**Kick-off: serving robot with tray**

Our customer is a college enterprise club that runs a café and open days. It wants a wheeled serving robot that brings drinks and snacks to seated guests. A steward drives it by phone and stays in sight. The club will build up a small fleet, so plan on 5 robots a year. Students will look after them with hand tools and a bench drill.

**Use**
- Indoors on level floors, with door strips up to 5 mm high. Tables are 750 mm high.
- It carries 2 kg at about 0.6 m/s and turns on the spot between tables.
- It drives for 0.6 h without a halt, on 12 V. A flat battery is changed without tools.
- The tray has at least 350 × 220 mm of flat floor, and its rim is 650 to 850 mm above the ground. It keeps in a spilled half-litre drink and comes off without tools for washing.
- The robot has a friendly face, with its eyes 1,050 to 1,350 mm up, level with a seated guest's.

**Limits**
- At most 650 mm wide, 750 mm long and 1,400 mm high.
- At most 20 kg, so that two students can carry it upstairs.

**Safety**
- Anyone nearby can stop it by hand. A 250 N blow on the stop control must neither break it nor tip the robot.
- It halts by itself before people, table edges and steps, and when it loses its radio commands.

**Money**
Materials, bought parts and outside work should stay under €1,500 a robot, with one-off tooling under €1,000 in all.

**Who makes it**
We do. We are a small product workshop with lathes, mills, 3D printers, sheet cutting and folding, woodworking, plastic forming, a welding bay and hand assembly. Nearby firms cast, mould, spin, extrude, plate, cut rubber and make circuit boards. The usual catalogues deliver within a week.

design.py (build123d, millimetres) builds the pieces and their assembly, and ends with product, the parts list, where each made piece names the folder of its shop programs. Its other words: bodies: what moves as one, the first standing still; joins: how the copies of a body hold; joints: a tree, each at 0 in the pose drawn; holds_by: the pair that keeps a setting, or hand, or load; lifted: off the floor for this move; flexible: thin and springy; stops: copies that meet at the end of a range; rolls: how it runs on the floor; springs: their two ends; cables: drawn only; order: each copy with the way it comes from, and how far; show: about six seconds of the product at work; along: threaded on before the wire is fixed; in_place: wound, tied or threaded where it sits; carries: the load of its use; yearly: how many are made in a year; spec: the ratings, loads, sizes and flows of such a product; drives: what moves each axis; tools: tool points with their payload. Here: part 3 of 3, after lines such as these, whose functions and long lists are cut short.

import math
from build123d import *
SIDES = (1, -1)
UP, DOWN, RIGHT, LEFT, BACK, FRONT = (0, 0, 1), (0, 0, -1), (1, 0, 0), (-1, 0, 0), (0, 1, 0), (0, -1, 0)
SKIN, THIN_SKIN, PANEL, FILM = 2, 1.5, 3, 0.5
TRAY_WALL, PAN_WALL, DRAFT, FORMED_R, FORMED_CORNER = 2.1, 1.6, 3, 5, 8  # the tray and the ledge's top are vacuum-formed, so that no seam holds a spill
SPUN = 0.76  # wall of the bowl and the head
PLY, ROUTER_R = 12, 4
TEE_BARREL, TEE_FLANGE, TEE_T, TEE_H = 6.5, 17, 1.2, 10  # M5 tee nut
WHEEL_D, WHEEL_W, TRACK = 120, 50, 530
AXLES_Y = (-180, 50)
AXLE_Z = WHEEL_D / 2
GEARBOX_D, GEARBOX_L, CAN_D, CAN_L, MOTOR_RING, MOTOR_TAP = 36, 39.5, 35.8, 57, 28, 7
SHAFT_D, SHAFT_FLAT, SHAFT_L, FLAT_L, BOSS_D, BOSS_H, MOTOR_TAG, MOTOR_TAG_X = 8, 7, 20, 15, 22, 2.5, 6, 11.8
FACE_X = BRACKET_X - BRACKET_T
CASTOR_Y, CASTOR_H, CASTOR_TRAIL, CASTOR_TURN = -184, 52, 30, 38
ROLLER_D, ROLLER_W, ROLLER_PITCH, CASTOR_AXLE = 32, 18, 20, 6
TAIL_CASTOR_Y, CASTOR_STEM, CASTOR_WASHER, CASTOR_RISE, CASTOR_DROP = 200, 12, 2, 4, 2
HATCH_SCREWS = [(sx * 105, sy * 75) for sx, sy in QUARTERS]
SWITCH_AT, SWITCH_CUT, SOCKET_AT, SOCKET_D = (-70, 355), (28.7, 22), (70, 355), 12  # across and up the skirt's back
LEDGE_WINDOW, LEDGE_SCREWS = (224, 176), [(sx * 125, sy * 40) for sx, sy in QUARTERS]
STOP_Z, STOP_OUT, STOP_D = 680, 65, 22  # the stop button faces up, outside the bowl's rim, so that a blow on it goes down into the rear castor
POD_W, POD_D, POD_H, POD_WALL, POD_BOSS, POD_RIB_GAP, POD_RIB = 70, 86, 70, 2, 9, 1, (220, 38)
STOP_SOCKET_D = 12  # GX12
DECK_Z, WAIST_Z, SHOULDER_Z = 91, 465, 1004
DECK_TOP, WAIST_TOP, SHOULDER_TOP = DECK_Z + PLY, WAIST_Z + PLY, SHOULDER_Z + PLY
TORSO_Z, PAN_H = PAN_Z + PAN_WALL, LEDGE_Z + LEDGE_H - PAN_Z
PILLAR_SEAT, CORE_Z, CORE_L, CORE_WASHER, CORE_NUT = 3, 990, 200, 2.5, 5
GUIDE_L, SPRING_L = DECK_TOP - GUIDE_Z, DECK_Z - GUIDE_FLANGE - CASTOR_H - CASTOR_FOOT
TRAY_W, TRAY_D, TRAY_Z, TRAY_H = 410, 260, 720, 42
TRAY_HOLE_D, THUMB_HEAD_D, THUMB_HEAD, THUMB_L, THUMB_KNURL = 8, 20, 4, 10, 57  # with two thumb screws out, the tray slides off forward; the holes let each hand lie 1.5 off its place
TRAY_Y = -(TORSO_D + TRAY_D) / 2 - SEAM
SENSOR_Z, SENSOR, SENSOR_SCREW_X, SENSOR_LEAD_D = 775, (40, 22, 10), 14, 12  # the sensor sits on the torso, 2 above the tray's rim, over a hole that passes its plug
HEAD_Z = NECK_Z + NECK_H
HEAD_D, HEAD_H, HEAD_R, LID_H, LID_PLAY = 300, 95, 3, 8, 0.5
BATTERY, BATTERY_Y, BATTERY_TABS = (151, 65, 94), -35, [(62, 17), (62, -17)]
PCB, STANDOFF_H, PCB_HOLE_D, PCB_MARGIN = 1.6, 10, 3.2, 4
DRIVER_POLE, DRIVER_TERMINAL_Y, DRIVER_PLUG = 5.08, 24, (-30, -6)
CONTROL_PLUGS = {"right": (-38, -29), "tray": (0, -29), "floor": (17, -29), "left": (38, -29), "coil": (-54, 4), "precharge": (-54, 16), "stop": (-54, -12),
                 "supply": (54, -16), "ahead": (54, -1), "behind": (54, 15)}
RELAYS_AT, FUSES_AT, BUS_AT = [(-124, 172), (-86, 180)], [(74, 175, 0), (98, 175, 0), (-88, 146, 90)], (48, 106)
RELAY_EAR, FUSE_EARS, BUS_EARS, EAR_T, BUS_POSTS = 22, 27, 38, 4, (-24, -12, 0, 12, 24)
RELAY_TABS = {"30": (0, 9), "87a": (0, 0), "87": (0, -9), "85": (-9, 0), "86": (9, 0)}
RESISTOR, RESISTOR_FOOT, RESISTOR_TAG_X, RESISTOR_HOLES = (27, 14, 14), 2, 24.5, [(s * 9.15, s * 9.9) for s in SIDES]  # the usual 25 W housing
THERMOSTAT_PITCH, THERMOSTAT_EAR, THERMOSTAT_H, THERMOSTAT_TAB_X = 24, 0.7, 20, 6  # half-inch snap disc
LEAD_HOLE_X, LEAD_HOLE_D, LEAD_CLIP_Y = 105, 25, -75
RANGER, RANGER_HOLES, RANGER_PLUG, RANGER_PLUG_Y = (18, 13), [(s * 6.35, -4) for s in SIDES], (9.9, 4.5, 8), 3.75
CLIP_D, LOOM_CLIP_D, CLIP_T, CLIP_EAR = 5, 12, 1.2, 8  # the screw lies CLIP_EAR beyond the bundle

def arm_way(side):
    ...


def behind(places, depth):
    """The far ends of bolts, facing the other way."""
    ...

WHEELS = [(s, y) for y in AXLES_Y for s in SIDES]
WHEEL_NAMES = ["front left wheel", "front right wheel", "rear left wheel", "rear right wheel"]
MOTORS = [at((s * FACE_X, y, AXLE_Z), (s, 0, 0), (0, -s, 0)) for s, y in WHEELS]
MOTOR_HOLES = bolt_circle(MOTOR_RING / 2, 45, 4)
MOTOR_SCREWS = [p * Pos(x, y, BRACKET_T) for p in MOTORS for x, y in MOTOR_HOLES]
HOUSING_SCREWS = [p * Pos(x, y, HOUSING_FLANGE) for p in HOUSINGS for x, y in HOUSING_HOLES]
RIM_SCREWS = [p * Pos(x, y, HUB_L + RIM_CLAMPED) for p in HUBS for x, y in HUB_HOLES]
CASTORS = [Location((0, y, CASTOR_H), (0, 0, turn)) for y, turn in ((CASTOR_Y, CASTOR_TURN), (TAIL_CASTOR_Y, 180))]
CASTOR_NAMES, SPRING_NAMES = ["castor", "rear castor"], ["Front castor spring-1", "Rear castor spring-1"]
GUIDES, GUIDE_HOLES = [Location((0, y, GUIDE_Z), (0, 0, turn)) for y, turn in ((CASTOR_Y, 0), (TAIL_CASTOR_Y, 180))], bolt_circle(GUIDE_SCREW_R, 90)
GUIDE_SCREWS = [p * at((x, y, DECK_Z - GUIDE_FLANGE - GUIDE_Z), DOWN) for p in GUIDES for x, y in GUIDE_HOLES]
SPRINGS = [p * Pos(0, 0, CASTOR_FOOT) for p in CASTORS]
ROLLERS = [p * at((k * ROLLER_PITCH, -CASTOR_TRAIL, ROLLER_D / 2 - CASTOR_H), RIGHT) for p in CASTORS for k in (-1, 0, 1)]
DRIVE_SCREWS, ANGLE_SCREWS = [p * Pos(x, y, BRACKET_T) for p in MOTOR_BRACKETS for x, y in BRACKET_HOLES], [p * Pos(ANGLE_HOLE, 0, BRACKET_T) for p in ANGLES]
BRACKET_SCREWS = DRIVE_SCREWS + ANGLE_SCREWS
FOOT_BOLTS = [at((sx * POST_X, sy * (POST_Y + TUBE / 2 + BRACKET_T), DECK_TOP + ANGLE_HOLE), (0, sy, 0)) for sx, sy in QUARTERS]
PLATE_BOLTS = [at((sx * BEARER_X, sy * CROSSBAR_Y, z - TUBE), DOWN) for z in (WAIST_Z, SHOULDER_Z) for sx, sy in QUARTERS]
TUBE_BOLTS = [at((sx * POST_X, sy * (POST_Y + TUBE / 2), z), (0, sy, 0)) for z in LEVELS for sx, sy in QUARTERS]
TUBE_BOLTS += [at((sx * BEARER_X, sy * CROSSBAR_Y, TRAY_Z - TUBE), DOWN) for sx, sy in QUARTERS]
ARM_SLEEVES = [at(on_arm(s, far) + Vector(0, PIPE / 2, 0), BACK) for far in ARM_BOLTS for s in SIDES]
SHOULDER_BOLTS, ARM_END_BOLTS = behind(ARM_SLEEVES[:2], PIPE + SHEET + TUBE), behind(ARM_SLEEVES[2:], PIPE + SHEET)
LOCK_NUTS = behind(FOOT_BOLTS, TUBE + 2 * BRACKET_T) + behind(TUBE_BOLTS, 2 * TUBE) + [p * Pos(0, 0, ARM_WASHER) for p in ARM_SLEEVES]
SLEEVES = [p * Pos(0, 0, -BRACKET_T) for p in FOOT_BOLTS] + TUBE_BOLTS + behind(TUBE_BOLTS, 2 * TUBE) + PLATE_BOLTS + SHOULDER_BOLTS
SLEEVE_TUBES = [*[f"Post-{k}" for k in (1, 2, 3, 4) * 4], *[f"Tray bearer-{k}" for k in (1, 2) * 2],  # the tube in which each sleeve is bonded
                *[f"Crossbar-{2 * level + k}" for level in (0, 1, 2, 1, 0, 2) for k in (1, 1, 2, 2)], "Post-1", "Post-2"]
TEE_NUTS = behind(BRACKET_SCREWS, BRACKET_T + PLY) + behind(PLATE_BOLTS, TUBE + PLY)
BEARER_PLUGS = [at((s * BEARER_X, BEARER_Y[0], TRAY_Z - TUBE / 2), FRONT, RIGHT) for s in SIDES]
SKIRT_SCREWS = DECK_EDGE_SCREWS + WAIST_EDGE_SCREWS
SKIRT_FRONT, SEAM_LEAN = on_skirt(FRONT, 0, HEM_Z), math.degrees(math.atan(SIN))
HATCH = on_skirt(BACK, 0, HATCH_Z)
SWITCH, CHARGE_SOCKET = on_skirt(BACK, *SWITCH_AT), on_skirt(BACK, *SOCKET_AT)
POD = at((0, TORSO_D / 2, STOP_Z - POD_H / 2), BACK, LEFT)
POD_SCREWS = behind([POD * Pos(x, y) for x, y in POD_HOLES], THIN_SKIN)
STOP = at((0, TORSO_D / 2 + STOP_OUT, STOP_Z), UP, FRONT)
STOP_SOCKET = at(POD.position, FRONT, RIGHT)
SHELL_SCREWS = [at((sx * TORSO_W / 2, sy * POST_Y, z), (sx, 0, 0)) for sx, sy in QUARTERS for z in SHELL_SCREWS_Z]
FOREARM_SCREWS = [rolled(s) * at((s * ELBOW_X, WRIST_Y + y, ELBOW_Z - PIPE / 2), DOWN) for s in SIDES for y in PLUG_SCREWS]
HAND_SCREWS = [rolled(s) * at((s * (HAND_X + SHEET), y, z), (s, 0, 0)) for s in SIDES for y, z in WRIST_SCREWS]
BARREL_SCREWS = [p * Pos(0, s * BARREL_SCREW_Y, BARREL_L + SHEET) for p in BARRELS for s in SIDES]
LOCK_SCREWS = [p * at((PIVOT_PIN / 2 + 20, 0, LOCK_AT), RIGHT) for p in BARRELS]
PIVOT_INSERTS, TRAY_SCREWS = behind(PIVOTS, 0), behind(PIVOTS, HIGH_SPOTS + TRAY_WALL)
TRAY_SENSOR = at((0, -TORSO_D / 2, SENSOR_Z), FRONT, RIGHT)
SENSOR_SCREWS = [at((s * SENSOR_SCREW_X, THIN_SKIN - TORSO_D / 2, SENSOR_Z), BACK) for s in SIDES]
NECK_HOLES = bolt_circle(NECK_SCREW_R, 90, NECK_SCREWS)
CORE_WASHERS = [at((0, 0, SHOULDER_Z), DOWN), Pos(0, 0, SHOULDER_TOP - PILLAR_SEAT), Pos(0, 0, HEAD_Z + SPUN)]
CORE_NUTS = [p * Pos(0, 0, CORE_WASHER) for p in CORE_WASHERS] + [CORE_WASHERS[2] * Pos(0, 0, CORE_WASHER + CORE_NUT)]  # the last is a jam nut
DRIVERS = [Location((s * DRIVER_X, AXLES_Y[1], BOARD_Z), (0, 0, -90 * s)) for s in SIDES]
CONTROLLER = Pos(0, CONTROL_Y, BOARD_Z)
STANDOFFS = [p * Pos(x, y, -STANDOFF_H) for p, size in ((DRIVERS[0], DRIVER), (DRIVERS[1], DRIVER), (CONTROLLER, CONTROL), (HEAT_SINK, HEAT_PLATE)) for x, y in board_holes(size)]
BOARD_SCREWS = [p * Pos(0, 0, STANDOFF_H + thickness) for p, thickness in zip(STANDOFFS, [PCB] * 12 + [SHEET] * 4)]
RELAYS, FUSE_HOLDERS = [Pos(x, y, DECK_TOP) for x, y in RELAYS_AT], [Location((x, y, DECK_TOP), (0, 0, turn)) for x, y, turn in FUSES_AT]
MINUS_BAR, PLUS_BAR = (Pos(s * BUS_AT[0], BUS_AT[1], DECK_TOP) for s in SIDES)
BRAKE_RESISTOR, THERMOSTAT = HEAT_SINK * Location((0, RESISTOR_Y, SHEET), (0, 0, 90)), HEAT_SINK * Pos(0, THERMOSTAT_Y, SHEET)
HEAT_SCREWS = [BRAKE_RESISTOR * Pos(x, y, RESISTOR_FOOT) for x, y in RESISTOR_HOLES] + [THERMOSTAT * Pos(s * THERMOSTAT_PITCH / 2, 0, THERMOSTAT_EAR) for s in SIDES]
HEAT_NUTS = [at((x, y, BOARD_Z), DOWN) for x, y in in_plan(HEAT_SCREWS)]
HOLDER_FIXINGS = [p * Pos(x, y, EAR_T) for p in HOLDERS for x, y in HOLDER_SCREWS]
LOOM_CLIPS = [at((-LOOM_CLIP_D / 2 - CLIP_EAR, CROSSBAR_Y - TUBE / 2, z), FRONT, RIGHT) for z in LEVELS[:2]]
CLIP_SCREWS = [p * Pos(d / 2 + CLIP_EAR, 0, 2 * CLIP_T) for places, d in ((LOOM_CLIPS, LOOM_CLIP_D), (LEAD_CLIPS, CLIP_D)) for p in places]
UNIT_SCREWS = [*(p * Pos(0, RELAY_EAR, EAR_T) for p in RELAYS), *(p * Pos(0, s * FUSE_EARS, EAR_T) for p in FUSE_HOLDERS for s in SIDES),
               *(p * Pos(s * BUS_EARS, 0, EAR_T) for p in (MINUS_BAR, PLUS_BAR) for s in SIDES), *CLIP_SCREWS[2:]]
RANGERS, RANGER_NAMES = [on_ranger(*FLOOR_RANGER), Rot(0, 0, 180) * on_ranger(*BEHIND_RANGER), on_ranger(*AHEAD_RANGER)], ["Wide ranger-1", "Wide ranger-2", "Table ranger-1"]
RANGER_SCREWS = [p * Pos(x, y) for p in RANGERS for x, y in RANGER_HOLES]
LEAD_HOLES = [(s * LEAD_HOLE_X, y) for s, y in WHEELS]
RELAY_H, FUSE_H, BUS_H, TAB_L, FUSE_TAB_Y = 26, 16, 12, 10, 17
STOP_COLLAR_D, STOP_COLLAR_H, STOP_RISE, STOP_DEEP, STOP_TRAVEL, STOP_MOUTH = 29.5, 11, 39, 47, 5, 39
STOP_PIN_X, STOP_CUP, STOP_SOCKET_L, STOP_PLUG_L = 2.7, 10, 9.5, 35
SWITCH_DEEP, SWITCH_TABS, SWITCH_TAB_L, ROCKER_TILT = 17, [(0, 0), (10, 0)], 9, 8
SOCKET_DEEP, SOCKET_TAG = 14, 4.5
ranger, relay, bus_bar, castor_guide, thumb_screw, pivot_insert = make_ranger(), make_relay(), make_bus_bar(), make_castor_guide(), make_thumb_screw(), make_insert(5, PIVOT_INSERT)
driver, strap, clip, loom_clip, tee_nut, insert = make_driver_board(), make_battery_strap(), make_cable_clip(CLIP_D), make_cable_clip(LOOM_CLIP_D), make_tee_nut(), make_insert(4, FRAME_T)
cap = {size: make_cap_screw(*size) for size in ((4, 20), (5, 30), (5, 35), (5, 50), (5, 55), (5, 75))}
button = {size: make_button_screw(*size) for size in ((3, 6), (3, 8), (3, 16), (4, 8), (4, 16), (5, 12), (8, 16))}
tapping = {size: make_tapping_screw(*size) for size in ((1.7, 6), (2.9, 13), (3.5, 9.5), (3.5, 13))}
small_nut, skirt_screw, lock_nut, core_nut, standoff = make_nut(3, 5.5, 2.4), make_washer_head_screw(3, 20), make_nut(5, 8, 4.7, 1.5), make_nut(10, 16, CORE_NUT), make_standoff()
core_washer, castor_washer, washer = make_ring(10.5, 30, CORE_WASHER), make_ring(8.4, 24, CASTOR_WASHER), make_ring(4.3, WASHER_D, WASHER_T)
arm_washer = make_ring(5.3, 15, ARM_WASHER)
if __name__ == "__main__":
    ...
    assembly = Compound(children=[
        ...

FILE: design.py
        *[p * cap[5, 50] for p in TUBE_BOLTS],  # Tube bolt
        *[p * cap[5, 75] for p in SHOULDER_BOLTS],  # Shoulder bolt
        *[p * cap[5, 55] for p in ARM_END_BOLTS],  # Arm bolt
        *[p * arm_washer for p in ARM_SLEEVES],  # Arm washer
        *[p * lock_nut for p in LOCK_NUTS],  # Lock nut
        *[p * standoff for p in STANDOFFS],  # Standoff
        *[p * button[3, 16] for p in behind(STANDOFFS, PLY)],  # Standoff screw
        *[p * button[3, 6] for p in BOARD_SCREWS],  # Board screw
        *[p * tapping[3.5, 13] for p in UNIT_SCREWS],  # Deck screw
        *[p * button[3, 8] for p in HEAT_SCREWS],  # Resistor screw
        *[p * small_nut for p in HEAT_NUTS],  # Resistor nut
        *[p * tapping[3.5, 13] for p in HOLDER_FIXINGS],  # Holder screw
        *[p * tapping[1.7, 6] for p in RANGER_SCREWS],  # Ranger screw
        *[p * skirt_screw for p in SKIRT_SCREWS],  # Skirt screw
        *[p * tapping[3.5, 13] for p in POD_SCREWS],  # Pod screw
        *[HATCH * Pos(x, y, -SKIN) * insert for x, y in HATCH_SCREWS],  # Hatch insert
        *[HATCH * Pos(x, y) * button[4, 8] for x, y in HATCH_SCREWS],  # Hatch screw
        *[Pos(x, y, TORSO_Z) * tapping[3.5, 13] for x, y in LEDGE_SCREWS],  # Ledge screw
        *[p * tapping[3.5, 9.5] for p in SHELL_SCREWS],  # Shell screw
        *[p * tapping[3.5, 9.5] for p in CLIP_SCREWS[:2]],  # Clip screw
        *[p * tapping[3.5, 13] for p in FOREARM_SCREWS + HAND_SCREWS],  # Wrist screw
        *[p * button[4, 8] for p in BARREL_SCREWS],  # Barrel screw
        *[p * cap[4, 20] for p in LOCK_SCREWS],  # Pivot lock screw
        *[p * pivot_insert for p in PIVOT_INSERTS],  # Pivot insert
        *[p * thumb_screw for p in TRAY_SCREWS],  # Tray screw
        *[p * button[3, 6] for p in SENSOR_SCREWS],  # Sensor screw
        *[p * core_washer for p in CORE_WASHERS],  # Neck washer
        *[p * core_nut for p in CORE_NUTS],  # Neck nut
        *[Pos(x, y, HEAD_Z + SPUN) * tapping[3.5, 13] for x, y in NECK_HOLES],  # Head screw
    ])


# The product

def copies(name, first, last=None):
    return [f"{name}-{k}" for k in range(first, (last or first) + 1)]


def put(names, way, travel):
    return {"put": names, "from": [round(v, 4) for v in way], "travel": travel}


def way_of(place):
    return tuple(round(v, 4) + 0.0 for v in Plane(place).z_dir)


def fit(name, places, first=1, last=None, travel=30):
    """Steps for the copies first to last, each along its own axis."""
    ways = {}
    for k in range(first, (last or len(places)) + 1):
        ways.setdefault(way_of(places[k - 1]), []).append(f"{name}-{k}")
    return [put(names, way, travel) for way, names in ways.items()]


def made(folder, material, finish):
    return {"folder": folder, "material": material, "finish": finish}


def bought(name, material, finish, grams, *threads):
    return {"bought": name, "material": material, "finish": finish, "grams": grams, **({"threads": list(threads)} if threads else {})}


def thread(male, d, pitch, z0, z1, x=0.0, y=0.0):
    return {"male": male, "d": d, "pitch": pitch, "from": [x, y, z0], "to": [x, y, z1]}

def cable(d, colour, *points):
    return {"d": d, "finish": f"{colour} plastic", "through": [["base", [round(v, 1) for v in point], [round(v, 3) for v in Vector(way).normalized()]] for point, way in points]}


def spot(place, x, y, z):
    return (place * Pos(x, y, z)).position


def drive(place, way, swivel, rear_swivel, seconds):
    turned = -round(math.degrees(2 * way / ROLLER_D))
    return {"move": {"roll": place, "castor swivel": swivel, "rear castor swivel": rear_swivel, "castor rollers": turned, "rear castor rollers": turned}, "seconds": seconds}


def bearing(k):
    return [f"Bearing outer ring-{k}", f"Bearing inner ring-{k}"]


def axle_steps(k):
    """The housing is slid onto the gearmotor's shaft, which centres it, before its screws are tightened."""
    side = Vector(WHEELS[k - 1][0], 0, 0)
    return [{"group": f"axle {k}", "steps": [{"put": [f"Bearing housing-{k}"]}, put(bearing(2 * k - 1), -side, 25), put(bearing(2 * k), side, 15),
                                             put([f"Wheel hub-{k}"], side, 45), put([f"Circlip-{k}"], -side, 15)]},
            put([f"@axle {k}"], side, 40), *fit("Housing screw, thread lock", HOUSING_SCREWS, 3 * k - 2, 3 * k, 55)]


def wheel_steps(k):
    side = Vector(WHEELS[k - 1][0], 0, 0)
    return [{"group": f"wheel {k}", "steps": [{"put": [f"Wheel rim-{k}"]}, put([f"Tyre-{k}"], -side, 55)]},
            put([f"@wheel {k}"], side, 60), *fit("Rim washer", RIM_SCREWS, 3 * k - 2, 3 * k), *fit("Rim screw, nylon patch", RIM_SCREWS, 3 * k - 2, 3 * k)]


def castor_steps(k, spring):
    """The bolt is tightened against a spanner on the stem's hexagon."""
    return [{"group": f"castor {k}", "steps": [{"put": [f"Castor post-{k}"]}, put([f"Castor stem-{k}", f"Castor fork-{k}", *copies("Castor roller", 3 * k - 2, 3 * k)], DOWN, 30), put([spring], UP, 55)]},
            put([f"@castor {k}"], DOWN, 55), put([f"Castor washer-{k}"], UP, 20), put([f"Castor bolt, thread lock-{k}"], UP, 25)]


def ranger_steps(k):
    return [put([RANGER_NAMES[k - 1]], way_of(RANGERS[k - 1]), 20), *fit("Ranger screw", RANGER_SCREWS, 2 * k - 1, 2 * k, 15)]


def upper_arm_steps(k):
    return [{"group": f"upper arm {k}", "steps": [{"put": [f"Upper arm-{k}"]}, put([f"Arm sleeve-{k}", f"Arm sleeve-{k + 2}"], BACK, 50)]},
            put([f"@upper arm {k}"], -arm_way(SIDES[k - 1]), 160)]


def forearm_steps(k):
    """The elbow is cemented onto the upper arm last, with the hand laid against the hole of a tray that serves as the jig."""
    s = SIDES[k - 1]
    return [{"group": f"forearm {k}", "steps": [
        {"put": [f"Forearm-{k}"]}, put([f"Wrist plug-{k}"], FRONT, 50), *fit("Wrist screw", FOREARM_SCREWS + HAND_SCREWS, 2 * k - 1, 2 * k), put([f"Hand plate-{k}"], (s, 0, 0), 30),
        *fit("Wrist screw", FOREARM_SCREWS + HAND_SCREWS, 2 * k + 3, 2 * k + 4), put([f"Hand barrel-{k}"], FRONT, 50), *fit("Barrel screw", BARREL_SCREWS, 2 * k - 1, 2 * k),
        put([f"Tray pivot-{k}"], way_of(PIVOT_INSERTS[k - 1]), 30), *fit("Pivot insert", PIVOT_INSERTS, k, k, 15), put([f"Elbow-{k}"], BACK, 40)]},
        put([f"@forearm {k}"], -arm_way(s), 40)]


def tube_steps(tube, way, travel):
    """A tube's sleeves are bonded in on the bench."""
    sleeves = [put([f"Crush sleeve-{k}"], way_of(p), 20) for k, (p, host) in enumerate(zip(SLEEVES, SLEEVE_TUBES), 1) if host == tube]
    return [{"group": tube.lower(), "steps": [{"put": [tube]}, *sleeves]}, put([f"@{tube.lower()}"], way, travel)]


def crossbar_steps(level):
    """The rear bar with its cable clip, the front bar, then bolts and nuts."""
    clip = [put([f"{name}-{level + 1}"], FRONT, 20) for name in ("Loom clip", "Clip screw") if level < len(LOOM_CLIPS)]
    return [*tube_steps(f"Crossbar-{2 * level + 2}", RIGHT, 320), *clip, *tube_steps(f"Crossbar-{2 * level + 1}", RIGHT, 320),
            *fit("Tube bolt", TUBE_BOLTS, 4 * level + 1, 4 * level + 4, 55), *fit("Lock nut", LOCK_NUTS, 4 * level + 5, 4 * level + 8, 15)]


WHITE, ALUMINIUM, STEEL, BAR_STEEL = "#e8e9ee plastic", "aluminium 6061-T6", "mild steel S235", "free-cutting steel 11SMnPb30"
GEARMOTOR = "planetary gear motor 36 mm, 12 V, 110 rpm, 1.5 N m"
CASTOR_UNIT = "swivel castor with three rollers 32 x 18, threaded stem M8 x 12, 50 kg"
STOP_UNIT = "emergency stop button 22 mm, 40 mm head, twist release, 1 NC"
SWITCH_UNIT = "rectangular rocker switch 31 x 25, cut-out 28.5 x 22, 1-pole, 16 A"
SOCKET_UNIT = "charging socket for a 5.5 x 2.5 barrel plug, two tags, M12 neck, 24 V 5 A"
STOP_SOCKET_UNIT = "keyed panel socket GX12-2 with its nut, 2 pins, 125 V 5 A"
RUN, SWING = 700, 150
HATCH_OUT, FRONT_OUT = way_of(HATCH), Vector(way_of(SKIRT_FRONT))
HATCH_IN = tuple(-v for v in HATCH_OUT)

POWER_LEAD, MOTOR_LEAD, THIN_LEAD, SIGNAL_CABLE, DRIVER_CABLE, STOP_CABLE = 3.5, 2.4, 1.6, 3.5, 4.6, 4.2  # 2.5, 1 and 0.34 mm2, four and seven sheathed cores of 0.14 mm2, and two of 0.34
PLUG_TOP, MOUTH_Z = PCB + 8, PCB + 4
COIL_POLE, SUPPLY_POLE = 2.5, 3.96  # JST XH and JST VH


def battery_tab(k):
    return (BATTERY_TABS[k][0], BATTERY_Y + BATTERY_TABS[k][1], DECK_TOP + BATTERY[2] + 7)


def fuse_tab(k, sx, sy):
    return spot(FUSE_HOLDERS[k], sx * 4.5, sy * FUSE_TAB_Y, FUSE_H + TAB_L)


def switch_tab(k):
    return spot(SWITCH, *SWITCH_TABS[k], -SWITCH_DEEP - SWITCH_TAB_L)


def socket_tag(s):
    return spot(CHARGE_SOCKET, 0, 3 * s, -SOCKET_DEEP - SOCKET_TAG)


def relay_tab(k, name):
    return spot(RELAYS[k], *RELAY_TABS[name], RELAY_H + TAB_L)


def resistor_tag(s):
    return spot(BRAKE_RESISTOR, s * RESISTOR_TAG_X, 0, RESISTOR[2] / 2)


def thermostat_tab(s):
    return spot(THERMOSTAT, s * THERMOSTAT_TAB_X, 0, THERMOSTAT_H)


def bus_post(bar, k):
    return spot(bar, BUS_POSTS[k], 0, BUS_H + 3)


def control_plug(name, dx=0.0, dy=0.0):
    return spot(CONTROLLER, CONTROL_PLUGS[name][0] + dx, CONTROL_PLUGS[name][1] + dy, PLUG_TOP)


def into_terminal(board, pole, edge):
    """Down beside a driver board and into a screw terminal on its inner (-1) or outer (1) edge."""
    return [(spot(board, pole * DRIVER_POLE, edge * (DRIVER_TERMINAL_Y + 24), MOUTH_Z + 22), DOWN),
            (spot(board, pole * DRIVER_POLE, edge * (DRIVER_TERMINAL_Y + 4), MOUTH_Z), Plane(board).y_dir * -edge)]


def motor_lead(k, tag):
    side, y = WHEELS[k]
    board, x = DRIVERS[k % 2], side * LEAD_HOLE_X
    start = [(spot(MOTORS[k], tag * MOTOR_TAG_X, 0, -GEARBOX_L - CAN_L - MOTOR_TAG), (-side, 0, 0)), ((x, y - 3 * tag * side, DECK_Z + PLY / 2), UP)]
    if y == AXLES_Y[1]:
        return cable(MOTOR_LEAD, "red" if tag > 0 else "black", *start, into_terminal(board, tag / 2 - side, 1)[1])
    along = [((x - MOTOR_LEAD / 2 * tag, LEAD_CLIP_Y + far, DECK_TOP + CLIP_T + CLIP_D / 2), BACK) for far in (-12, 12)] + [((x - MOTOR_LEAD / 2 * tag, 10, 165 - 3 * tag * side), BACK)]
    return cable(MOTOR_LEAD, "red" if tag > 0 else "black", *start, *along, *into_terminal(board, tag / 2 + side, 1))


def through_clips(dx, dy, count=2):
    return [(spot(clip_place, dx, dz, LOOM_CLIP_D / 2 + CLIP_T + dy), UP) for clip_place in LOOM_CLIPS[:count] for dz in (-25, 25)]


def into_ranger(k):
    return [(spot(RANGERS[k], 0, RANGER_PLUG_Y, -PCB - RANGER_PLUG[2] - far), way_of(RANGERS[k])) for far in (10, 0)]


def coil_leads(k, plug, height):
    return [cable(THIN_LEAD, colour, (control_plug(plug, dy=s * COIL_POLE / 2), UP), ((control_plug(plug) + relay_tab(k, tab)) / 2 + Vector(0, 0, height - 6 * s), LEFT), (relay_tab(k, tab), DOWN))
            for s, colour, tab in ((1, "yellow", "86"), (-1, "blue", "85"))]


def pod_lead(s):
    """From the socket to the button's contact, long enough to be wired with the pod off."""
    return cable(THIN_LEAD, "yellow", (spot(STOP_SOCKET, s * STOP_PIN_X, 0, -STOP_CUP), BACK), (spot(POD, -s * 8, 18, 26), BACK), (spot(POD, -s * 18, 0, 38), DOWN), (spot(POD, -s * 24, -24, 48), BACK),
                 (spot(STOP, 0, 29 * s, -STOP_MOUTH - 11), UP), (spot(STOP, 0, 17 * s, -STOP_MOUTH), (-s, 0, 0)))


# Rails: 12 V from the 7.2 Ah battery, through the 25 A main fuse.
#   Drive rail, 12 V 13.4 A: the first relay, the second relay, the plus bar, two driver boards. Each gearmotor has a bridge of its own, which holds its current to 3.35 A by itself.
#     No holding brakes, no encoders: it is driven by radio, in sight.
#   Precharge, 5.8 A at most: the second relay leaves a 3 A fuse, a 70 C thermostat and the 2.2 ohm resistor in the line until the controller reads a charged rail, or gives up after 0.2 s.
#     A shorted or reversed driver blows that fuse within 5 s, and a smaller current that lasts opens the thermostat, both without the controller.
#   Logic rail, 12 V 0.7 A: 3 A fuse, main switch, control board, which feeds both coils and makes 5 V (three rangers, tray sensor, buzzer) and 3.3 V (radio controller, tilt sensor).
#   Stop and off: the button's NC contact and the main switch feed both coils and the bridges' enable line, so either ends the drive without the controller, even if a contact has welded.
#     The first relay then lays the rail on minus through the resistor, and the motors brake into it. A rail that stays live is read as a fault, and bars the next start.
#     The button's cable ends in a keyed plug inside the torso's back, with a loop that lets the back come 400 away; unplugged, the drive is off.
#   Tilt and contact: the controller drops the first relay when the board's accelerometer and gyro read a lean of 6 degrees or a jolt, or a motor stays at its limit.
#   Each driver, ranger and the tray sensor has a sheathed cable to a keyed plug of the control board. The charger, 2 A, comes in between the logic fuse and the switch.
#     The board's two-pole plugs are of three series that don't mate: JST VH for the supply, Molex Micro-Fit 3.0 for the stop button, JST XH for the two coils, which have one pin-out.
CABLES = [
    cable(POWER_LEAD, "red", (battery_tab(0), UP), ((70, 60, 240), BACK), (fuse_tab(0, 1, -1), DOWN)),
    cable(POWER_LEAD, "red", (fuse_tab(0, -1, 1), UP), ((-30, 180, 215), LEFT), (relay_tab(0, "87"), DOWN)),
    cable(POWER_LEAD, "red", (fuse_tab(0, 1, 1), UP), ((73.5, 192, 152), UP), ((90.5, 192, 169), RIGHT), ((107.5, 192, 152), DOWN), (fuse_tab(1, 1, 1), DOWN)),
    cable(THIN_LEAD, "red", (fuse_tab(1, 1, -1), UP), ((96, 145, 230), (0, -0.3, 1)), ((74, 128, 315), UP), (switch_tab(0), HATCH_OUT)),
    cable(THIN_LEAD, "red", (switch_tab(1), HATCH_IN), ((56, 118, 310), DOWN), (control_plug("supply", dy=-SUPPLY_POLE / 2), DOWN)),
    cable(THIN_LEAD, "red", (fuse_tab(1, -1, -1), UP), ((60, 140, 260), (-1, -0.3, 1)), ((-45, 120, 340), (-1, 0, 0.5)), (socket_tag(1), HATCH_OUT)),
    cable(THIN_LEAD, "black", (socket_tag(-1), HATCH_IN), ((-60, 112, 300), DOWN), ((20, 100, 225), (1, 0, -0.6)), (bus_post(MINUS_BAR, 4), DOWN)),
    cable(POWER_LEAD, "black", (battery_tab(1), UP), ((45, 10, 260), BACK), ((BUS_AT[0], BUS_AT[1], 170), DOWN), (bus_post(MINUS_BAR, 2), DOWN)),
    cable(THIN_LEAD, "black", (bus_post(MINUS_BAR, 4), UP), ((63, 124, 155), (-0.5, 1, 0)), (control_plug("supply", dy=SUPPLY_POLE / 2), DOWN)),
    cable(POWER_LEAD, "black", (bus_post(MINUS_BAR, 3), UP), ((37, 80, 175), (-1, -1, 0)), *into_terminal(DRIVERS[0], -0.5, -1)),
    cable(POWER_LEAD, "black", (bus_post(MINUS_BAR, 1), UP), ((11, 76, 185), (-1, -1, 0)), *into_terminal(DRIVERS[1], -0.5, -1)),
    cable(POWER_LEAD, "black", (relay_tab(0, "87a"), UP), ((-50, 135, 200), (1, -0.45, 0)), (bus_post(MINUS_BAR, 0), DOWN)),
    cable(POWER_LEAD, "red", (relay_tab(0, "30"), UP), ((-105, 185, 160), (1, 0.2, 0)), (relay_tab(1, "30"), DOWN)),
    cable(POWER_LEAD, "red", (relay_tab(1, "87"), UP), ((-73, 138, 178), (0.4, -1, 0)), (bus_post(PLUS_BAR, 1), DOWN)),
    cable(POWER_LEAD, "red", (relay_tab(1, "87a"), UP), ((-79, 165, 157), (0.5, -1, 0)), (fuse_tab(2, 1, -1), DOWN)),
    cable(MOTOR_LEAD, "red", (fuse_tab(2, -1, 1), UP), ((-138, 152, 166), (-1, 0.3, 0)), (thermostat_tab(1), DOWN)),
    cable(MOTOR_LEAD, "red", (thermostat_tab(-1), UP), ((-180, 152, 149), (0.3, -1, 0)), ((-177, 141, 136), DOWN), (resistor_tag(1), (-0.1, 0.6, -1))),
    cable(MOTOR_LEAD, "red", (resistor_tag(-1), UP), ((-131, 120, 158), RIGHT), (bus_post(PLUS_BAR, 0), DOWN)),
    cable(POWER_LEAD, "red", (bus_post(PLUS_BAR, 4), UP), ((-5, 77, 200), (0.6, -1, 0)), *into_terminal(DRIVERS[0], 0.5, -1)),
    cable(POWER_LEAD, "red", (bus_post(PLUS_BAR, 3), UP), ((-25, 80, 170), (0.4, -1, 0)), *into_terminal(DRIVERS[1], 0.5, -1)),
    *[motor_lead(k, tag) for k in range(4) for tag in SIDES],
    *coil_leads(0, "coil", 54), *coil_leads(1, "precharge", 30),
    cable(DRIVER_CABLE, "grey", (control_plug("left"), UP), ((47, 103, 152), (0.4, -1, 0)), (spot(DRIVERS[0], *DRIVER_PLUG, PLUG_TOP), DOWN)),
    cable(DRIVER_CABLE, "grey", (control_plug("right"), UP), ((-47, 75, 180), (-0.2, -1, 0)), (spot(DRIVERS[1], *DRIVER_PLUG, PLUG_TOP), DOWN)),
    cable(SIGNAL_CABLE, "grey", (control_plug("tray"), UP), ((-8, 90, 290), (0, -0.3, 1)), *through_clips(0, 3.6), ((-5, 10, 795), FRONT), ((0, -100, SENSOR_Z), FRONT),
          (TRAY_SENSOR.position, FRONT)),
    cable(SIGNAL_CABLE, "grey", (control_plug("floor"), UP), ((4, 88, 290), (-0.1, -0.3, 1)), *through_clips(3.5, 1.1, 1), ((-5, -30, 620), (0, -1, 1.3)), ((0, -108, 711), FRONT), *into_ranger(0)),
    cable(SIGNAL_CABLE, "grey", (control_plug("behind"), UP), ((18, 108, 300), (-0.2, -0.4, 1)), *through_clips(2.2, -3), ((-42, 42, SHOULDER_Z), UP), ((-18, 85, 1052), (0.5, 1, 0)), *into_ranger(1)),
    cable(SIGNAL_CABLE, "grey", (control_plug("ahead"), UP), ((8, 108, 300), (-0.3, -0.4, 1)), *through_clips(-2.2, -3), ((-46, -20, SHOULDER_Z), (0, -0.4, 1)), ((-18, -80, 1040), (0.6, -1, 0)), *into_ranger(2)),
    cable(STOP_CABLE, "yellow", (control_plug("stop"), UP), ((-34, 108, 290), (0.1, -0.5, 1)), *through_clips(-3.5, 1.2), ((-42, 30, 790), (-0.8, -1, 0)), ((-62, 0, 700), DOWN), ((-62, 0, 580), DOWN),
          ((-32, 0, 540), RIGHT), ((5, 10, 590), UP), (spot(STOP_SOCKET, 0, 0, STOP_PLUG_L + 25), BACK), (spot(STOP_SOCKET, 0, 0, STOP_PLUG_L), BACK)),
    *map(pod_lead, SIDES),
]

product = {
    "name": "Wheeled serving robot with tray",
    "yearly": 5,
    "pieces": {
        "Deck": made("deck", "plywood", "varnished plywood"),
        "Motor bracket": made("motor_bracket", STEEL, "zinc steel"),
        "Bearing housing": made("bearing_housing", ALUMINIUM, "aluminium"),
        "Wheel hub": made("wheel_hub", BAR_STEEL, "blackened steel"),
        "Wheel rim": made("wheel_rim", "PETG", WHITE),
        "Castor post": made("castor_post", ALUMINIUM, "aluminium"),
        "Castor guide": made("castor_guide", "acetal (POM)", "black plastic"),
        "Front castor spring": made("front_castor_spring", "stainless steel 304", "stainless steel"),
        "Rear castor spring": made("rear_castor_spring", "stainless steel 304", "stainless steel"),
        "Post": made("post", "aluminium 6063-T6", "aluminium"),
        "Crossbar": made("crossbar", "aluminium 6063-T6", "aluminium"),
        "Tray bearer": made("tray_bearer", "aluminium 6063-T6", "aluminium"),
        "Crush sleeve": made("crush_sleeve", ALUMINIUM, "aluminium"),
        "Arm sleeve": made("arm_sleeve", ALUMINIUM, "aluminium"),
        "Angle bracket": made("angle_bracket", "aluminium 5052-H32", "aluminium"),
        "Waist plate": made("waist_plate", "plywood", "varnished plywood"),
        "Shoulder plate": made("shoulder_plate", "plywood", "black paint"),
        "Arm plate": made("arm_plate", "aluminium 5052-H32", "aluminium"),
        "Skirt": made("skirt", "ABS", WHITE),
        "Skirt front": made("skirt_front", "ABS", WHITE),
        "Lap strip": made("lap_strip", "ABS", WHITE),
        "Hem strip": made("hem_strip", "ABS", WHITE),
        "Hatch": made("hatch", "ABS", WHITE),
        "Hatch frame": made("hatch_frame", "ABS", WHITE),
        "Ledge band": made("ledge_band", "ABS", WHITE),
        "Ledge top": made("ledge_top", "ABS", WHITE),
        "Torso front": made("torso_front", "ABS", WHITE),
        "Torso back": made("torso_back", "ABS", WHITE),
        "Stop rib": made("stop_rib", "ABS", WHITE),
        "Stop pod": made("stop_pod", "PETG", "yellow plastic"),
        "Tray": made("tray", "ABS", WHITE),
        "Upper arm": made("upper_arm", "PVC", WHITE),
        "Forearm": made("forearm", "PVC", WHITE),
        "Wrist plug": made("wrist_plug", "PETG", WHITE),
        "Hand plate": made("hand_plate", STEEL, "#4a5350 paint"),
        "Hand barrel": made("hand_barrel", ALUMINIUM, "#5d6e70 paint"),
        "Tray pivot": made("tray_pivot", "acetal (POM)", WHITE),
        "Neck pillar": made("neck_pillar", "PVC", WHITE),
        "Bowl": made("bowl", "aluminium 5052-H32", "#1d2727 paint"),
        "Neck": made("neck", "PETG", "black plastic"),
        "Head drum": made("head_drum", "aluminium 5052-H32", "polished aluminium"),
        "Head lid": made("head_lid", "aluminium 5052-H32", "polished aluminium"),
        "Face band": made("face_band", "PET", "#dfe0f0 plastic"),
        "Eye": made("eye", "PET", "white plastic"),
        "Pupil": made("pupil", "PET", "#2c2d38 plastic"),
        "Ranger holder": made("ranger_holder", "PETG", "black plastic"),
        "Rear ranger holder": made("rear_ranger_holder", "PETG", "black plastic"),
        "Ranger mount": made("ranger_mount", "PETG", "black plastic"),
        "Heat plate": made("heat_plate", "aluminium 5052-H32", "aluminium"),
        "Motor driver board": made("driver_board", "FR4", "green plastic"),
        "Control board": made("control_board", "FR4", "green plastic"),
        "Gearmotor": bought(GEARMOTOR, "steel and zinc", "steel", 181.7, *(thread(False, 3, 0.5, 0, -MOTOR_TAP, x, y) for x, y in MOTOR_HOLES)),
        "Gearmotor can": bought(GEARMOTOR, "zinc steel", "zinc steel", 215),
        "Gearmotor shaft": bought(GEARMOTOR, "steel C45", "steel", 11),
        "Tyre": bought("robot wheel tyre 120 x 44, ribbed rubber ring for a 110 rim", "rubber", "#566064 rubber", 88),
        "Castor stem": bought(CASTOR_UNIT, "steel", "zinc steel", 35, thread(True, 8, 1.25, 0, CASTOR_STEM)),
        "Castor fork": bought(CASTOR_UNIT, "steel", "zinc steel", 85),
        "Castor roller": bought(CASTOR_UNIT, "polyurethane", "#e5340f plastic", 17),
        "Elbow": bought("PVC elbow 90 degrees, 1 1/4 inch, solvent weld", "PVC", WHITE, 50),
        "Neck core": bought("threaded lamp tube M10x1 x 200, zinc plated steel", "steel", "zinc steel", 38, thread(True, 10, 1, 0, CORE_L)),
        "Battery": bought("sealed lead-acid battery 12 V 7.2 Ah, 151 x 65 x 94, 6.3 mm tabs", "ABS", "black plastic", 2300),
        "Battery strap": bought("hook-and-loop strap 20 x 400", "fabric", "black fabric", 8),
        "Drive relay": bought("automotive changeover relay 12 V 40/30 A, coil 1.6 W, with mounting ear", "PA6", "black plastic", 35),
        "Brake resistor": bought("wirewound resistor 2.2 ohm 25 W in an aluminium housing", "aluminium", "#c9a227 paint", 14),
        "Thermostat": bought("half-inch bimetal thermostat with its bracket, opens at 70 C, 10 A", "phenolic", "black plastic", 6),
        "Fuse holder": bought("blade fuse holder ATO 30 A, screw mount, twin 6.3 mm tabs", "PA6", "black plastic", 18),
        "Main fuse": bought("blade fuse ATO 25 A", "PA6", "#e6dcb8 plastic", 2),
        **{name: bought("blade fuse ATO 3 A", "PA6", "#7d55a8 plastic", 2) for name in ("Logic fuse", "Resistor fuse")},
        "Minus bar": bought("bus bar 5 x M4 screw terminals, 60 A, on an insulating base", "PA6", "black plastic", 40),
        "Plus bar": bought("bus bar 5 x M4 screw terminals, 60 A, on a red insulating base", "PA6", "red plastic", 40),
        "Wide ranger": bought("time-of-flight ranger module VL53L7CX, 8 x 8 zones, 60 x 60 degrees, I2C, 5 V 100 mA", "FR4", "black plastic", 1.5),
        "Table ranger": bought("time-of-flight ranger module VL53L5CX, 8 x 8 zones, 45 x 45 degrees, I2C, 5 V 100 mA", "FR4", "black plastic", 1.5),
        "Tray sensor": bought("infrared proximity sensor 40 x 22, 5 V 20 mA, open collector", "ABS", "#22282c plastic", 10,
                              *(thread(False, 3, 0.5, 0, 6, s * SENSOR_SCREW_X) for s in SIDES)),
        "Main switch": bought(SWITCH_UNIT, "PA6", "black plastic", 11),
        "Main switch rocker": bought(SWITCH_UNIT, "PA6", "black plastic", 4),
        "Charging socket": bought(SOCKET_UNIT, "PA6", "black plastic", 3, thread(True, SOCKET_D, 1, -SOCKET_DEEP, 0)),
        "Charging socket nut": bought(SOCKET_UNIT, "brass", "nickel", 2, thread(False, SOCKET_D, 1, 0, 4.3)),
        "Emergency stop body": bought(STOP_UNIT, "PA6", "black plastic", 14, thread(True, STOP_D, 1.5, -13, -0.5)),
        "Emergency stop head": bought(STOP_UNIT, "PA6", "red plastic", 14),
        "Emergency stop nut": bought(STOP_UNIT, "PA6", "grey plastic", 4, thread(False, STOP_D, 1.5, -POD_WALL - 6, -POD_WALL)),
        "Emergency stop contacts": bought(STOP_UNIT, "PA6", "grey plastic", 17),
        "Stop socket": bought(STOP_SOCKET_UNIT, "zinc", "nickel", 6, thread(True, STOP_SOCKET_D, 1, 0, STOP_SOCKET_L)),
        "Stop socket nut": bought(STOP_SOCKET_UNIT, "brass", "nickel", 1, thread(False, STOP_SOCKET_D, 1, 0, 2)),
        "Stop plug": bought("keyed cable plug GX12-2 with a screwed ring and a cable clamp, 2 contacts, 125 V 5 A", "zinc", "nickel", 12.3, thread(False, STOP_SOCKET_D, 1, 4.5, STOP_SOCKET_L)),
        "Cable clip": bought("nylon P-clip 5 mm, 10 wide, M4, black", "PA6", "black plastic", 0.6),
        "Loom clip": bought("nylon P-clip 12 mm, 10 wide, M4, black", "PA6", "black plastic", 1),
        "Grommet": bought("desk cable grommet 25, flange 32, without its cap, black", "ABS", "black plastic", 2.8),
        "Bearer plug": bought("tube end plug, finned, for tube 19.05 x 19.05 x 1-2", "HDPE", "black plastic", 1.6),
        "Tee nut": bought("tee nut M5 x 10, four prongs, steel", "mild steel", "zinc steel", 3, thread(False, 5, 0.8, TEE_T - TEE_H, TEE_T)),
        "Standoff": bought("hexagon standoff M3 x 10, female-female, 5.5 across flats, brass", "brass", "brass", 1.6, thread(False, 3, 0.5, 0, STANDOFF_H)),
        "Circlip": {**bought("shaft circlip DIN 471 12 x 1, groove 11.5 x 1.1", "spring steel", "blackened spring steel", 0.5), "flexible": True},
        "Skirt screw": bought("washer-head wood screw 3 x 20, head 8, zinc steel", "steel", "zinc steel", 1.1, thread(True, 3, -1.35, 0, -20)),
        "Arm washer": bought("large or penny washer ISO7093 M5, 15 x 1, zinc steel", "steel", "zinc steel", 1.2),
        "Tray screw": bought("knurled thumb screw M5 x 10, low, head 20 x 4", "stainless steel 303", "stainless steel", 10.8, thread(True, 5, 0.8, 0, -THUMB_L)),
        "Castor washer": bought("large or penny washer ISO7093 M8, 24 x 2, zinc steel", "steel", "zinc steel", 6),
        "Neck washer": bought("large or penny washer ISO7093 M10, 30 x 2.5, zinc steel", "steel", "zinc steel", 12),
        **{name: {"bought": size} for size, names in {
            "BEARING 6801": ["Bearing outer ring", "Bearing inner ring"], "MAGNET 10x2": ["Magnet"], "ISO7089 M4": ["Keeper", "Rim washer"],
            "ISO7380 M3x6": ["Board screw", "Sensor screw"], "ISO7380 M3x8": ["Motor screw, thread lock", "Housing screw, thread lock", "Resistor screw"], "ISO7380 M3x16": ["Standoff screw"],
            "ISO7380 M4x8": ["Hatch screw", "Barrel screw"], "ISO7380 M4x16": ["Rim screw, nylon patch"], "ISO7380 M5x12": ["Bracket screw, thread lock"],
            "ISO7380 M8x16": ["Castor bolt, thread lock"], "ISO4032 M3": ["Resistor nut"],
            "ISO4762 M4x20": ["Pivot lock screw"], "ISO4762 M5x30": ["Plate bolt, thread lock"], "ISO4762 M5x35": ["Foot bolt"], "ISO4762 M5x50": ["Tube bolt"],
            "ISO4762 M5x55": ["Arm bolt"], "ISO4762 M5x75": ["Shoulder bolt"],
            "ISO7040 M5": ["Lock nut"], "ISO4035 M10x1": ["Neck nut"], "INSERT M4x6": ["Hatch insert"], "INSERT M5x8": ["Pivot insert"],
            "TAPPING 1.7x6": ["Ranger screw"], "TAPPING 2.9x13": ["Guide screw"], "TAPPING 3.5x9.5": ["Shell screw", "Clip screw"],
            "TAPPING 3.5x13": ["Deck screw", "Holder screw", "Ledge screw", "Pod screw", "Wrist screw", "Head screw"]}.items() for name in names},
    },
    "bodies": {
        "base": ["Deck-1"],
        **{name: [f"{piece}-{k}" for piece in ("Gearmotor shaft", "Wheel hub", "Circlip", "Wheel rim", "Tyre")] + copies("Bearing inner ring", 2 * k - 1, 2 * k)
           + copies("Rim washer", 3 * k - 2, 3 * k) + copies("Rim screw, nylon patch", 3 * k - 2, 3 * k) for k, name in enumerate(WHEEL_NAMES, 1)},
        **{f"{name} post": [f"{piece}-{k}" for piece in ("Castor post", "Castor stem", "Castor washer", "Castor bolt, thread lock")] for k, name in enumerate(CASTOR_NAMES, 1)},
        **{f"{name} fork": [f"Castor fork-{k}"] for k, name in enumerate(CASTOR_NAMES, 1)},
        **{f"{name} rollers": copies("Castor roller", 3 * k - 2, 3 * k) for k, name in enumerate(CASTOR_NAMES, 1)},  # each turns by itself on the axle
        "stop button": ["Emergency stop head-1"],
        "rocker": ["Main switch rocker-1"],
    },
    "joins": [
        *[[f"Tyre-{k}", f"Wheel rim-{k}", "glue"] for k in range(1, 5)],
        *[[f"Circlip-{k}", f"Wheel hub-{k}", "snap"] for k in range(1, 5)],  # it springs into its groove
        *[[f"{pipe_name}-{k}", f"Elbow-{k}", "glue"] for pipe_name in ("Upper arm", "Forearm") for k in (1, 2)],  # solvent cement
        *[[f"Crush sleeve-{k}", tube, "glue"] for k, tube in enumerate(SLEEVE_TUBES, 1)],
        *[[f"Arm sleeve-{k}", f"Upper arm-{2 - k % 2}", "glue"] for k in range(1, 5)],
        *[[name, "Skirt-1", "glue"] for name in ("Hatch frame-1", "Hem strip-1", *copies("Lap strip", 1, 2))],
        *[join for k in range(1, 5) for join in ([f"Magnet-{k}", f"Lap strip-{(k + 1) // 2}", "glue"], [f"Keeper-{k}", "Skirt front-1", "glue"], [f"Keeper-{k}", f"Magnet-{k}", "magnet"])],
        *[[name, "Hatch frame-1", "press"] for name in copies("Hatch insert", 1, 4)],  # they are melted in and hold by their knurl
        *[[f"Pivot insert-{k}", f"Tray pivot-{k}", "press"] for k in (1, 2)],  # likewise
        *[[name, "Torso back-1", "glue"] for name in copies("Stop rib", 1, 2)],
        ["Ranger mount-1", "Torso front-1", "glue"],
        ["Ledge band-1", "Ledge top-1", "glue"],
        ["Head lid-1", "Head drum-1", "rests"],
        ["Face band-1", "Head drum-1", "glue"],
        *[[f"Eye-{k}", "Face band-1", "glue"] for k in (1, 2)],
        *[[f"Pupil-{k}", f"Eye-{k}", "glue"] for k in (1, 2)],
        *[[name, held, "tie"] for name in copies("Battery strap", 1, 2) for held in ("Battery-1", "Deck-1")],  # closed by hook and loop, not by a knot
        ["Main switch-1", "Skirt-1", "snap"],
        *[[f"{name} fuse-1", f"Fuse holder-{k}", "press"] for k, name in enumerate(("Main", "Logic", "Resistor"), 1)],  # spring jaws grip their blades
        *[[name, "Deck-1", "glue"] for name in copies("Grommet", 1, len(LEAD_HOLES))],  # under the flange, as the ribs alone may sit loose in a routed hole
        *[[f"Bearer plug-{k}", f"Tray bearer-{k}", "press"] for k in (1, 2)],  # their fins are drawn as they lie in the tube
        *[[f"Tee nut-{k}", plate, "press"] for k, plate in enumerate(["Deck-1"] * len(BRACKET_SCREWS) + ["Waist plate-1"] * 4 + ["Shoulder plate-1"] * 4, 1)],  # held by driven prongs
    ],
    "joints": [  # arms, hands and neck are fixed; the robot turns by running its sides at different speeds
        *[{"name": name, "type": "hinge", "on": "base", "moves": name, "at": [s * FACE_X, y, AXLE_Z], "axis": [1, 0, 0]} for name, (s, y) in zip(WHEEL_NAMES, WHEELS)],
        *[{"name": f"{name} spring", "type": "slide", "on": "base", "moves": f"{name} post", "at": list(p.position), "axis": list(UP), "range": [-CASTOR_DROP, CASTOR_RISE], "lifted": True}
          for name, p in zip(CASTOR_NAMES, GUIDES)],  # a post drops only where the robot is lifted or the floor falls away
        *[{"name": f"{name} swivel", "type": "hinge", "on": f"{name} post", "moves": f"{name} fork", "at": list(p.position), "axis": list(UP)} for name, p in zip(CASTOR_NAMES, CASTORS)],
        *[{"name": f"{name} rollers", "type": "hinge", "on": f"{name} fork", "moves": f"{name} rollers", "at": list(p.position), "axis": list(way_of(p))} for name, p in zip(CASTOR_NAMES, ROLLERS[1::3])],
        {"name": "stop button", "type": "slide", "on": "base", "moves": "stop button", "at": list(spot(STOP, 0, 0, STOP_RISE)), "axis": list(DOWN), "range": [0, STOP_TRAVEL],
         "holds_by": ["Emergency stop head-1", "Emergency stop body-1"]},
        {"name": "main switch", "type": "hinge", "on": "base", "moves": "rocker", "at": list(spot(SWITCH, 0, 0, 1.1)), "axis": list(Plane(SWITCH).y_dir), "range": [0, 2 * ROCKER_TILT],
         "holds_by": ["Main switch rocker-1", "Main switch-1"]},
    ],
    "stops": [{"joint": f"{name} spring", "at": end, "between": [f"{piece}-{k}", f"Castor guide-{k}"]} for k, name in enumerate(CASTOR_NAMES, 1)
              for end, piece in ((CASTOR_RISE, "Castor post"), (-CASTOR_DROP, "Castor washer"))],
    "springs": [{"copy": copy, "from": [f"{name} post", list(p.position)], "to": ["base", list(spot(p, 0, 0, SPRING_L))]} for copy, name, p in zip(SPRING_NAMES, CASTOR_NAMES, SPRINGS)],
    # 100 rpm under load is 0.63 m/s; it backs, and turns on the spot, at half of that. The peak is what a motor gives at its own bridge's limit. Starts and stops are ramped to 1 m/s2.
    "drives": [{"joint": name, "by": [f"Gearmotor-{k}", f"Gearmotor shaft-{k}"], "rated": 1.5, "peak": 2.5, "speed": 600, "brake": False} for k, name in enumerate(WHEEL_NAMES, 1)],
    "rolls": {"along": list(FRONT), "wheels": [[name, f"Tyre-{k}"] for k, name in enumerate(WHEEL_NAMES, 1)]},
    "tools": [{"on": "Tray-1", "at": [0, TRAY_Y, TRAY_Z + TRAY_WALL], "payload_kg": 2}],
    "carries": [{"on": ["Tray-1"], "newtons": 20}],
    "cables": CABLES,
    "order": [
        {"put": ["Deck-1"]},
        *fit("Tee nut", TEE_NUTS, 1, len(BRACKET_SCREWS)), put(copies("Grommet", 1, len(LEAD_HOLES)), UP, 20),
        put(copies("Motor bracket", 1, 4), DOWN, 40), *fit("Bracket screw, thread lock", BRACKET_SCREWS, 1, len(DRIVE_SCREWS)),
        *[put([f"Gearmotor-{k}", f"Gearmotor can-{k}", f"Gearmotor shaft-{k}"], (-s, 0, 0), 70) for k, (s, y) in enumerate(WHEELS, 1)], *fit("Motor screw, thread lock", MOTOR_SCREWS),
        *[step for k in range(1, 5) for step in axle_steps(k)],
        put(copies("Castor guide", 1, 2), DOWN, 30), *fit("Guide screw", GUIDE_SCREWS),
        *[step for k, spring in enumerate(SPRING_NAMES, 1) for step in castor_steps(k, spring)],
        put(copies("Angle bracket", 1, 10), UP, 40), *fit("Bracket screw, thread lock", BRACKET_SCREWS, len(DRIVE_SCREWS) + 1),
        *[step for k in range(1, 5) for step in tube_steps(f"Post-{k}", UP, 60)],
        *fit("Foot bolt", FOOT_BOLTS, travel=40), *fit("Lock nut", LOCK_NUTS, 1, 4, 15),
        put([*copies("Standoff", 1, len(STANDOFFS)), *copies("Drive relay", 1, 2), *copies("Fuse holder", 1, 3), "Minus bar-1", "Plus bar-1", *copies("Cable clip", 1, 2)], UP, 30),
        *fit("Standoff screw", behind(STANDOFFS, PLY)), *fit("Deck screw", UNIT_SCREWS),
        {"group": "resistor", "steps": [{"put": ["Heat plate-1"]}, put(["Brake resistor-1", "Thermostat-1"], UP, 20), *fit("Resistor screw", HEAT_SCREWS), *fit("Resistor nut", HEAT_NUTS, travel=15)]},
        put(["@resistor"], UP, 40),
        put([*copies("Motor driver board", 1, 2), "Control board-1"], UP, 40), *fit("Board screw", STANDOFFS),
        *crossbar_steps(0),
        {"group": "waist", "steps": [{"put": ["Waist plate-1"]}, *fit("Tee nut", TEE_NUTS, 27, 30)]},
        put(["@waist"], UP, 560), *fit("Plate bolt, thread lock", PLATE_BOLTS, 1, 4, 35),
        {"group": "skirt", "steps": [{"put": ["Skirt-1"]}, put(["Hatch frame-1"], HATCH_IN, 20), put(copies("Hatch insert", 1, 4), HATCH_OUT, 20)]},
        put(["@skirt"], UP, 960), *fit("Skirt screw", SKIRT_SCREWS),
        *[step for k, s in enumerate(SIDES, 1) for step in ({"group": f"lap {k}", "steps": [{"put": [f"Lap strip-{k}"]}, put(copies("Magnet", 2 * k - 1, 2 * k), -FRONT_OUT, 10)]},
                                                            {"put": [f"@lap {k}"], "path": [list(-3 * FRONT_OUT), [-30 * s, 0, 0], [0, -90, 0]]})],
        {"put": ["Hem strip-1"], "path": [list(-1.5 * FRONT_OUT), [0, 0, -17], [0, -60, 0]]},
        put(["Main switch-1", "Main switch rocker-1"], HATCH_OUT, 40), put(["Charging socket-1"], HATCH_OUT, 30),

        {"put": ["Charging socket nut-1"], "path": [[25 * v for v in HATCH_IN], [0, 0, -120], [0, 120, 0]]},
        {"group": "ledge", "steps": [{"put": ["Ledge top-1"]}, put(["Ledge band-1"], DOWN, 30)]},
        put(["@ledge"], UP, 610), put(copies("Ledge screw", 1, 4), UP, 20),
        *crossbar_steps(1), *crossbar_steps(2),
        {"group": "shoulders", "steps": [{"put": ["Shoulder plate-1"]}, *fit("Tee nut", TEE_NUTS, 31, 34), put(["Neck core-1"], UP, 40),
                                         *fit("Neck washer", CORE_WASHERS, 1, 2, 190), *fit("Neck nut", CORE_NUTS, 1, 2, 190)]},
        put(["@shoulders"], UP, 40), *fit("Plate bolt, thread lock", PLATE_BOLTS, 5, 8, 35),
        put(["Arm plate-1"], RIGHT, 320), *upper_arm_steps(1), *upper_arm_steps(2),
        *fit("Shoulder bolt", SHOULDER_BOLTS, travel=80), *fit("Arm bolt", ARM_END_BOLTS, travel=60), *fit("Arm washer", ARM_SLEEVES, travel=15), *fit("Lock nut", LOCK_NUTS, 21, 24, 15),
        {"group": "front", "steps": [{"put": ["Torso front-1"]}, put(["Ranger mount-1", "Tray sensor-1"], FRONT, 20), *fit("Sensor screw", SENSOR_SCREWS), *ranger_steps(1)]},
        {"put": ["@front"], "path": [[0, -40, 0], [0, 0, 20], [0, -280, 0]]}, *fit("Shell screw", SHELL_SCREWS, 1, 6, 15),
        *tube_steps("Tray bearer-1", FRONT, 450), *tube_steps("Tray bearer-2", FRONT, 450), *fit("Bearer plug", BEARER_PLUGS),
        *fit("Tube bolt", TUBE_BOLTS, 13, 16, 55), *fit("Lock nut", LOCK_NUTS, 17, 20, 15),
        *forearm_steps(1), *forearm_steps(2), put(["Tray-1"], FRONT, 280), *fit("Tray screw", TRAY_SCREWS), *fit("Pivot lock screw", LOCK_SCREWS),
        {"group": "rear ranger", "steps": [{"put": ["Rear ranger holder-1"]}, *ranger_steps(2)]}, {"group": "table ranger", "steps": [{"put": ["Ranger holder-1"]}, *ranger_steps(3)]},
        put(["@rear ranger"], UP, 20), put(["@table ranger"], UP, 20), *fit("Holder screw", HOLDER_FIXINGS),
        {"group": "pod", "steps": [{"put": ["Stop pod-1"]}, put(["Emergency stop body-1", "Emergency stop head-1"], UP, 25),
                                   {"put": ["Emergency stop nut-1"], "path": [[0, 0, -14], [0, -90, 0]]}, {"put": ["Emergency stop contacts-1"], "path": [[0, 0, -6], [0, -90, 0]]}]},
        {"group": "back", "steps": [{"put": ["Torso back-1"]}, put(["Stop socket-1"], BACK, 20), put(["Stop socket nut-1"], FRONT, 20), put(["@pod"], BACK, 25), *fit("Pod screw", POD_SCREWS),
                                    put(copies("Stop rib", 1, 2), FRONT, 210), put(["Stop plug-1"], FRONT, 30)]},
        put(["Neck pillar-1"], UP, 190), put(["Bowl-1"], UP, 190), put(["Neck-1"], UP, 90), put(["Head drum-1"], UP, 50),
        put(copies("Head screw", 1, 3), UP, 100), put(["Neck washer-3"], UP, 100), put(["Neck nut-3"], UP, 100), put(["Neck nut-4"], UP, 100), put(["Head lid-1"], UP, 20),
        put(["Face band-1"], FRONT, 30), put(copies("Eye", 1, 2), FRONT, 20), put(copies("Pupil", 1, 2), FRONT, 20),
        {"put": ["@back"], "path": [[0, 40, 0], [0, 0, 7.5], [0, 280, 0]]}, *fit("Shell screw", SHELL_SCREWS, 7, 12, 15),
        *[step for k in range(1, 5) for step in wheel_steps(k)],
        {"put": ["Battery-1"], "path": [[0, 0, 10], [0, -260, 0]]}, {"put": copies("Battery strap", 1, 2), "in_place": "wound"},
        {"group": "panel", "steps": [{"put": ["Skirt front-1"]}, put(copies("Keeper", 1, 4), -FRONT_OUT, 10)]},
        {"put": ["@panel"], "path": [list(12 * FRONT_OUT), list(-63 * Plane(SKIRT_FRONT).y_dir), [0, -60, 0]]},
        *[{"put": [name], "path": [[0, 0, 40], [x, 0, 0], [0, 150, 0]]} for name, x in (("Resistor fuse-1", 30), ("Logic fuse-1", -30), ("Main fuse-1", -30))],
        put(["Hatch-1"], HATCH_OUT, 30), put(copies("Hatch screw", 1, 4), HATCH_OUT, 20),
    ],
    "show": [
        drive(SWING, SWING, 180 - CASTOR_TURN, 0, 0.6),
        drive(RUN, RUN, 180 - CASTOR_TURN, 0, 1.6),
        drive(RUN, RUN, 180 - CASTOR_TURN, 0, 1),
        drive(RUN - SWING, RUN + SWING, -CASTOR_TURN, 180, 0.9),
        drive(0, 2 * RUN, -CASTOR_TURN, 180, 2.4),
    ],
    "spec": {"grams": 14500, "size": [TRACK + WHEEL_W, None, HEAD_Z + HEAD_H], "volts": 12, "run_hours": 0.6},
}
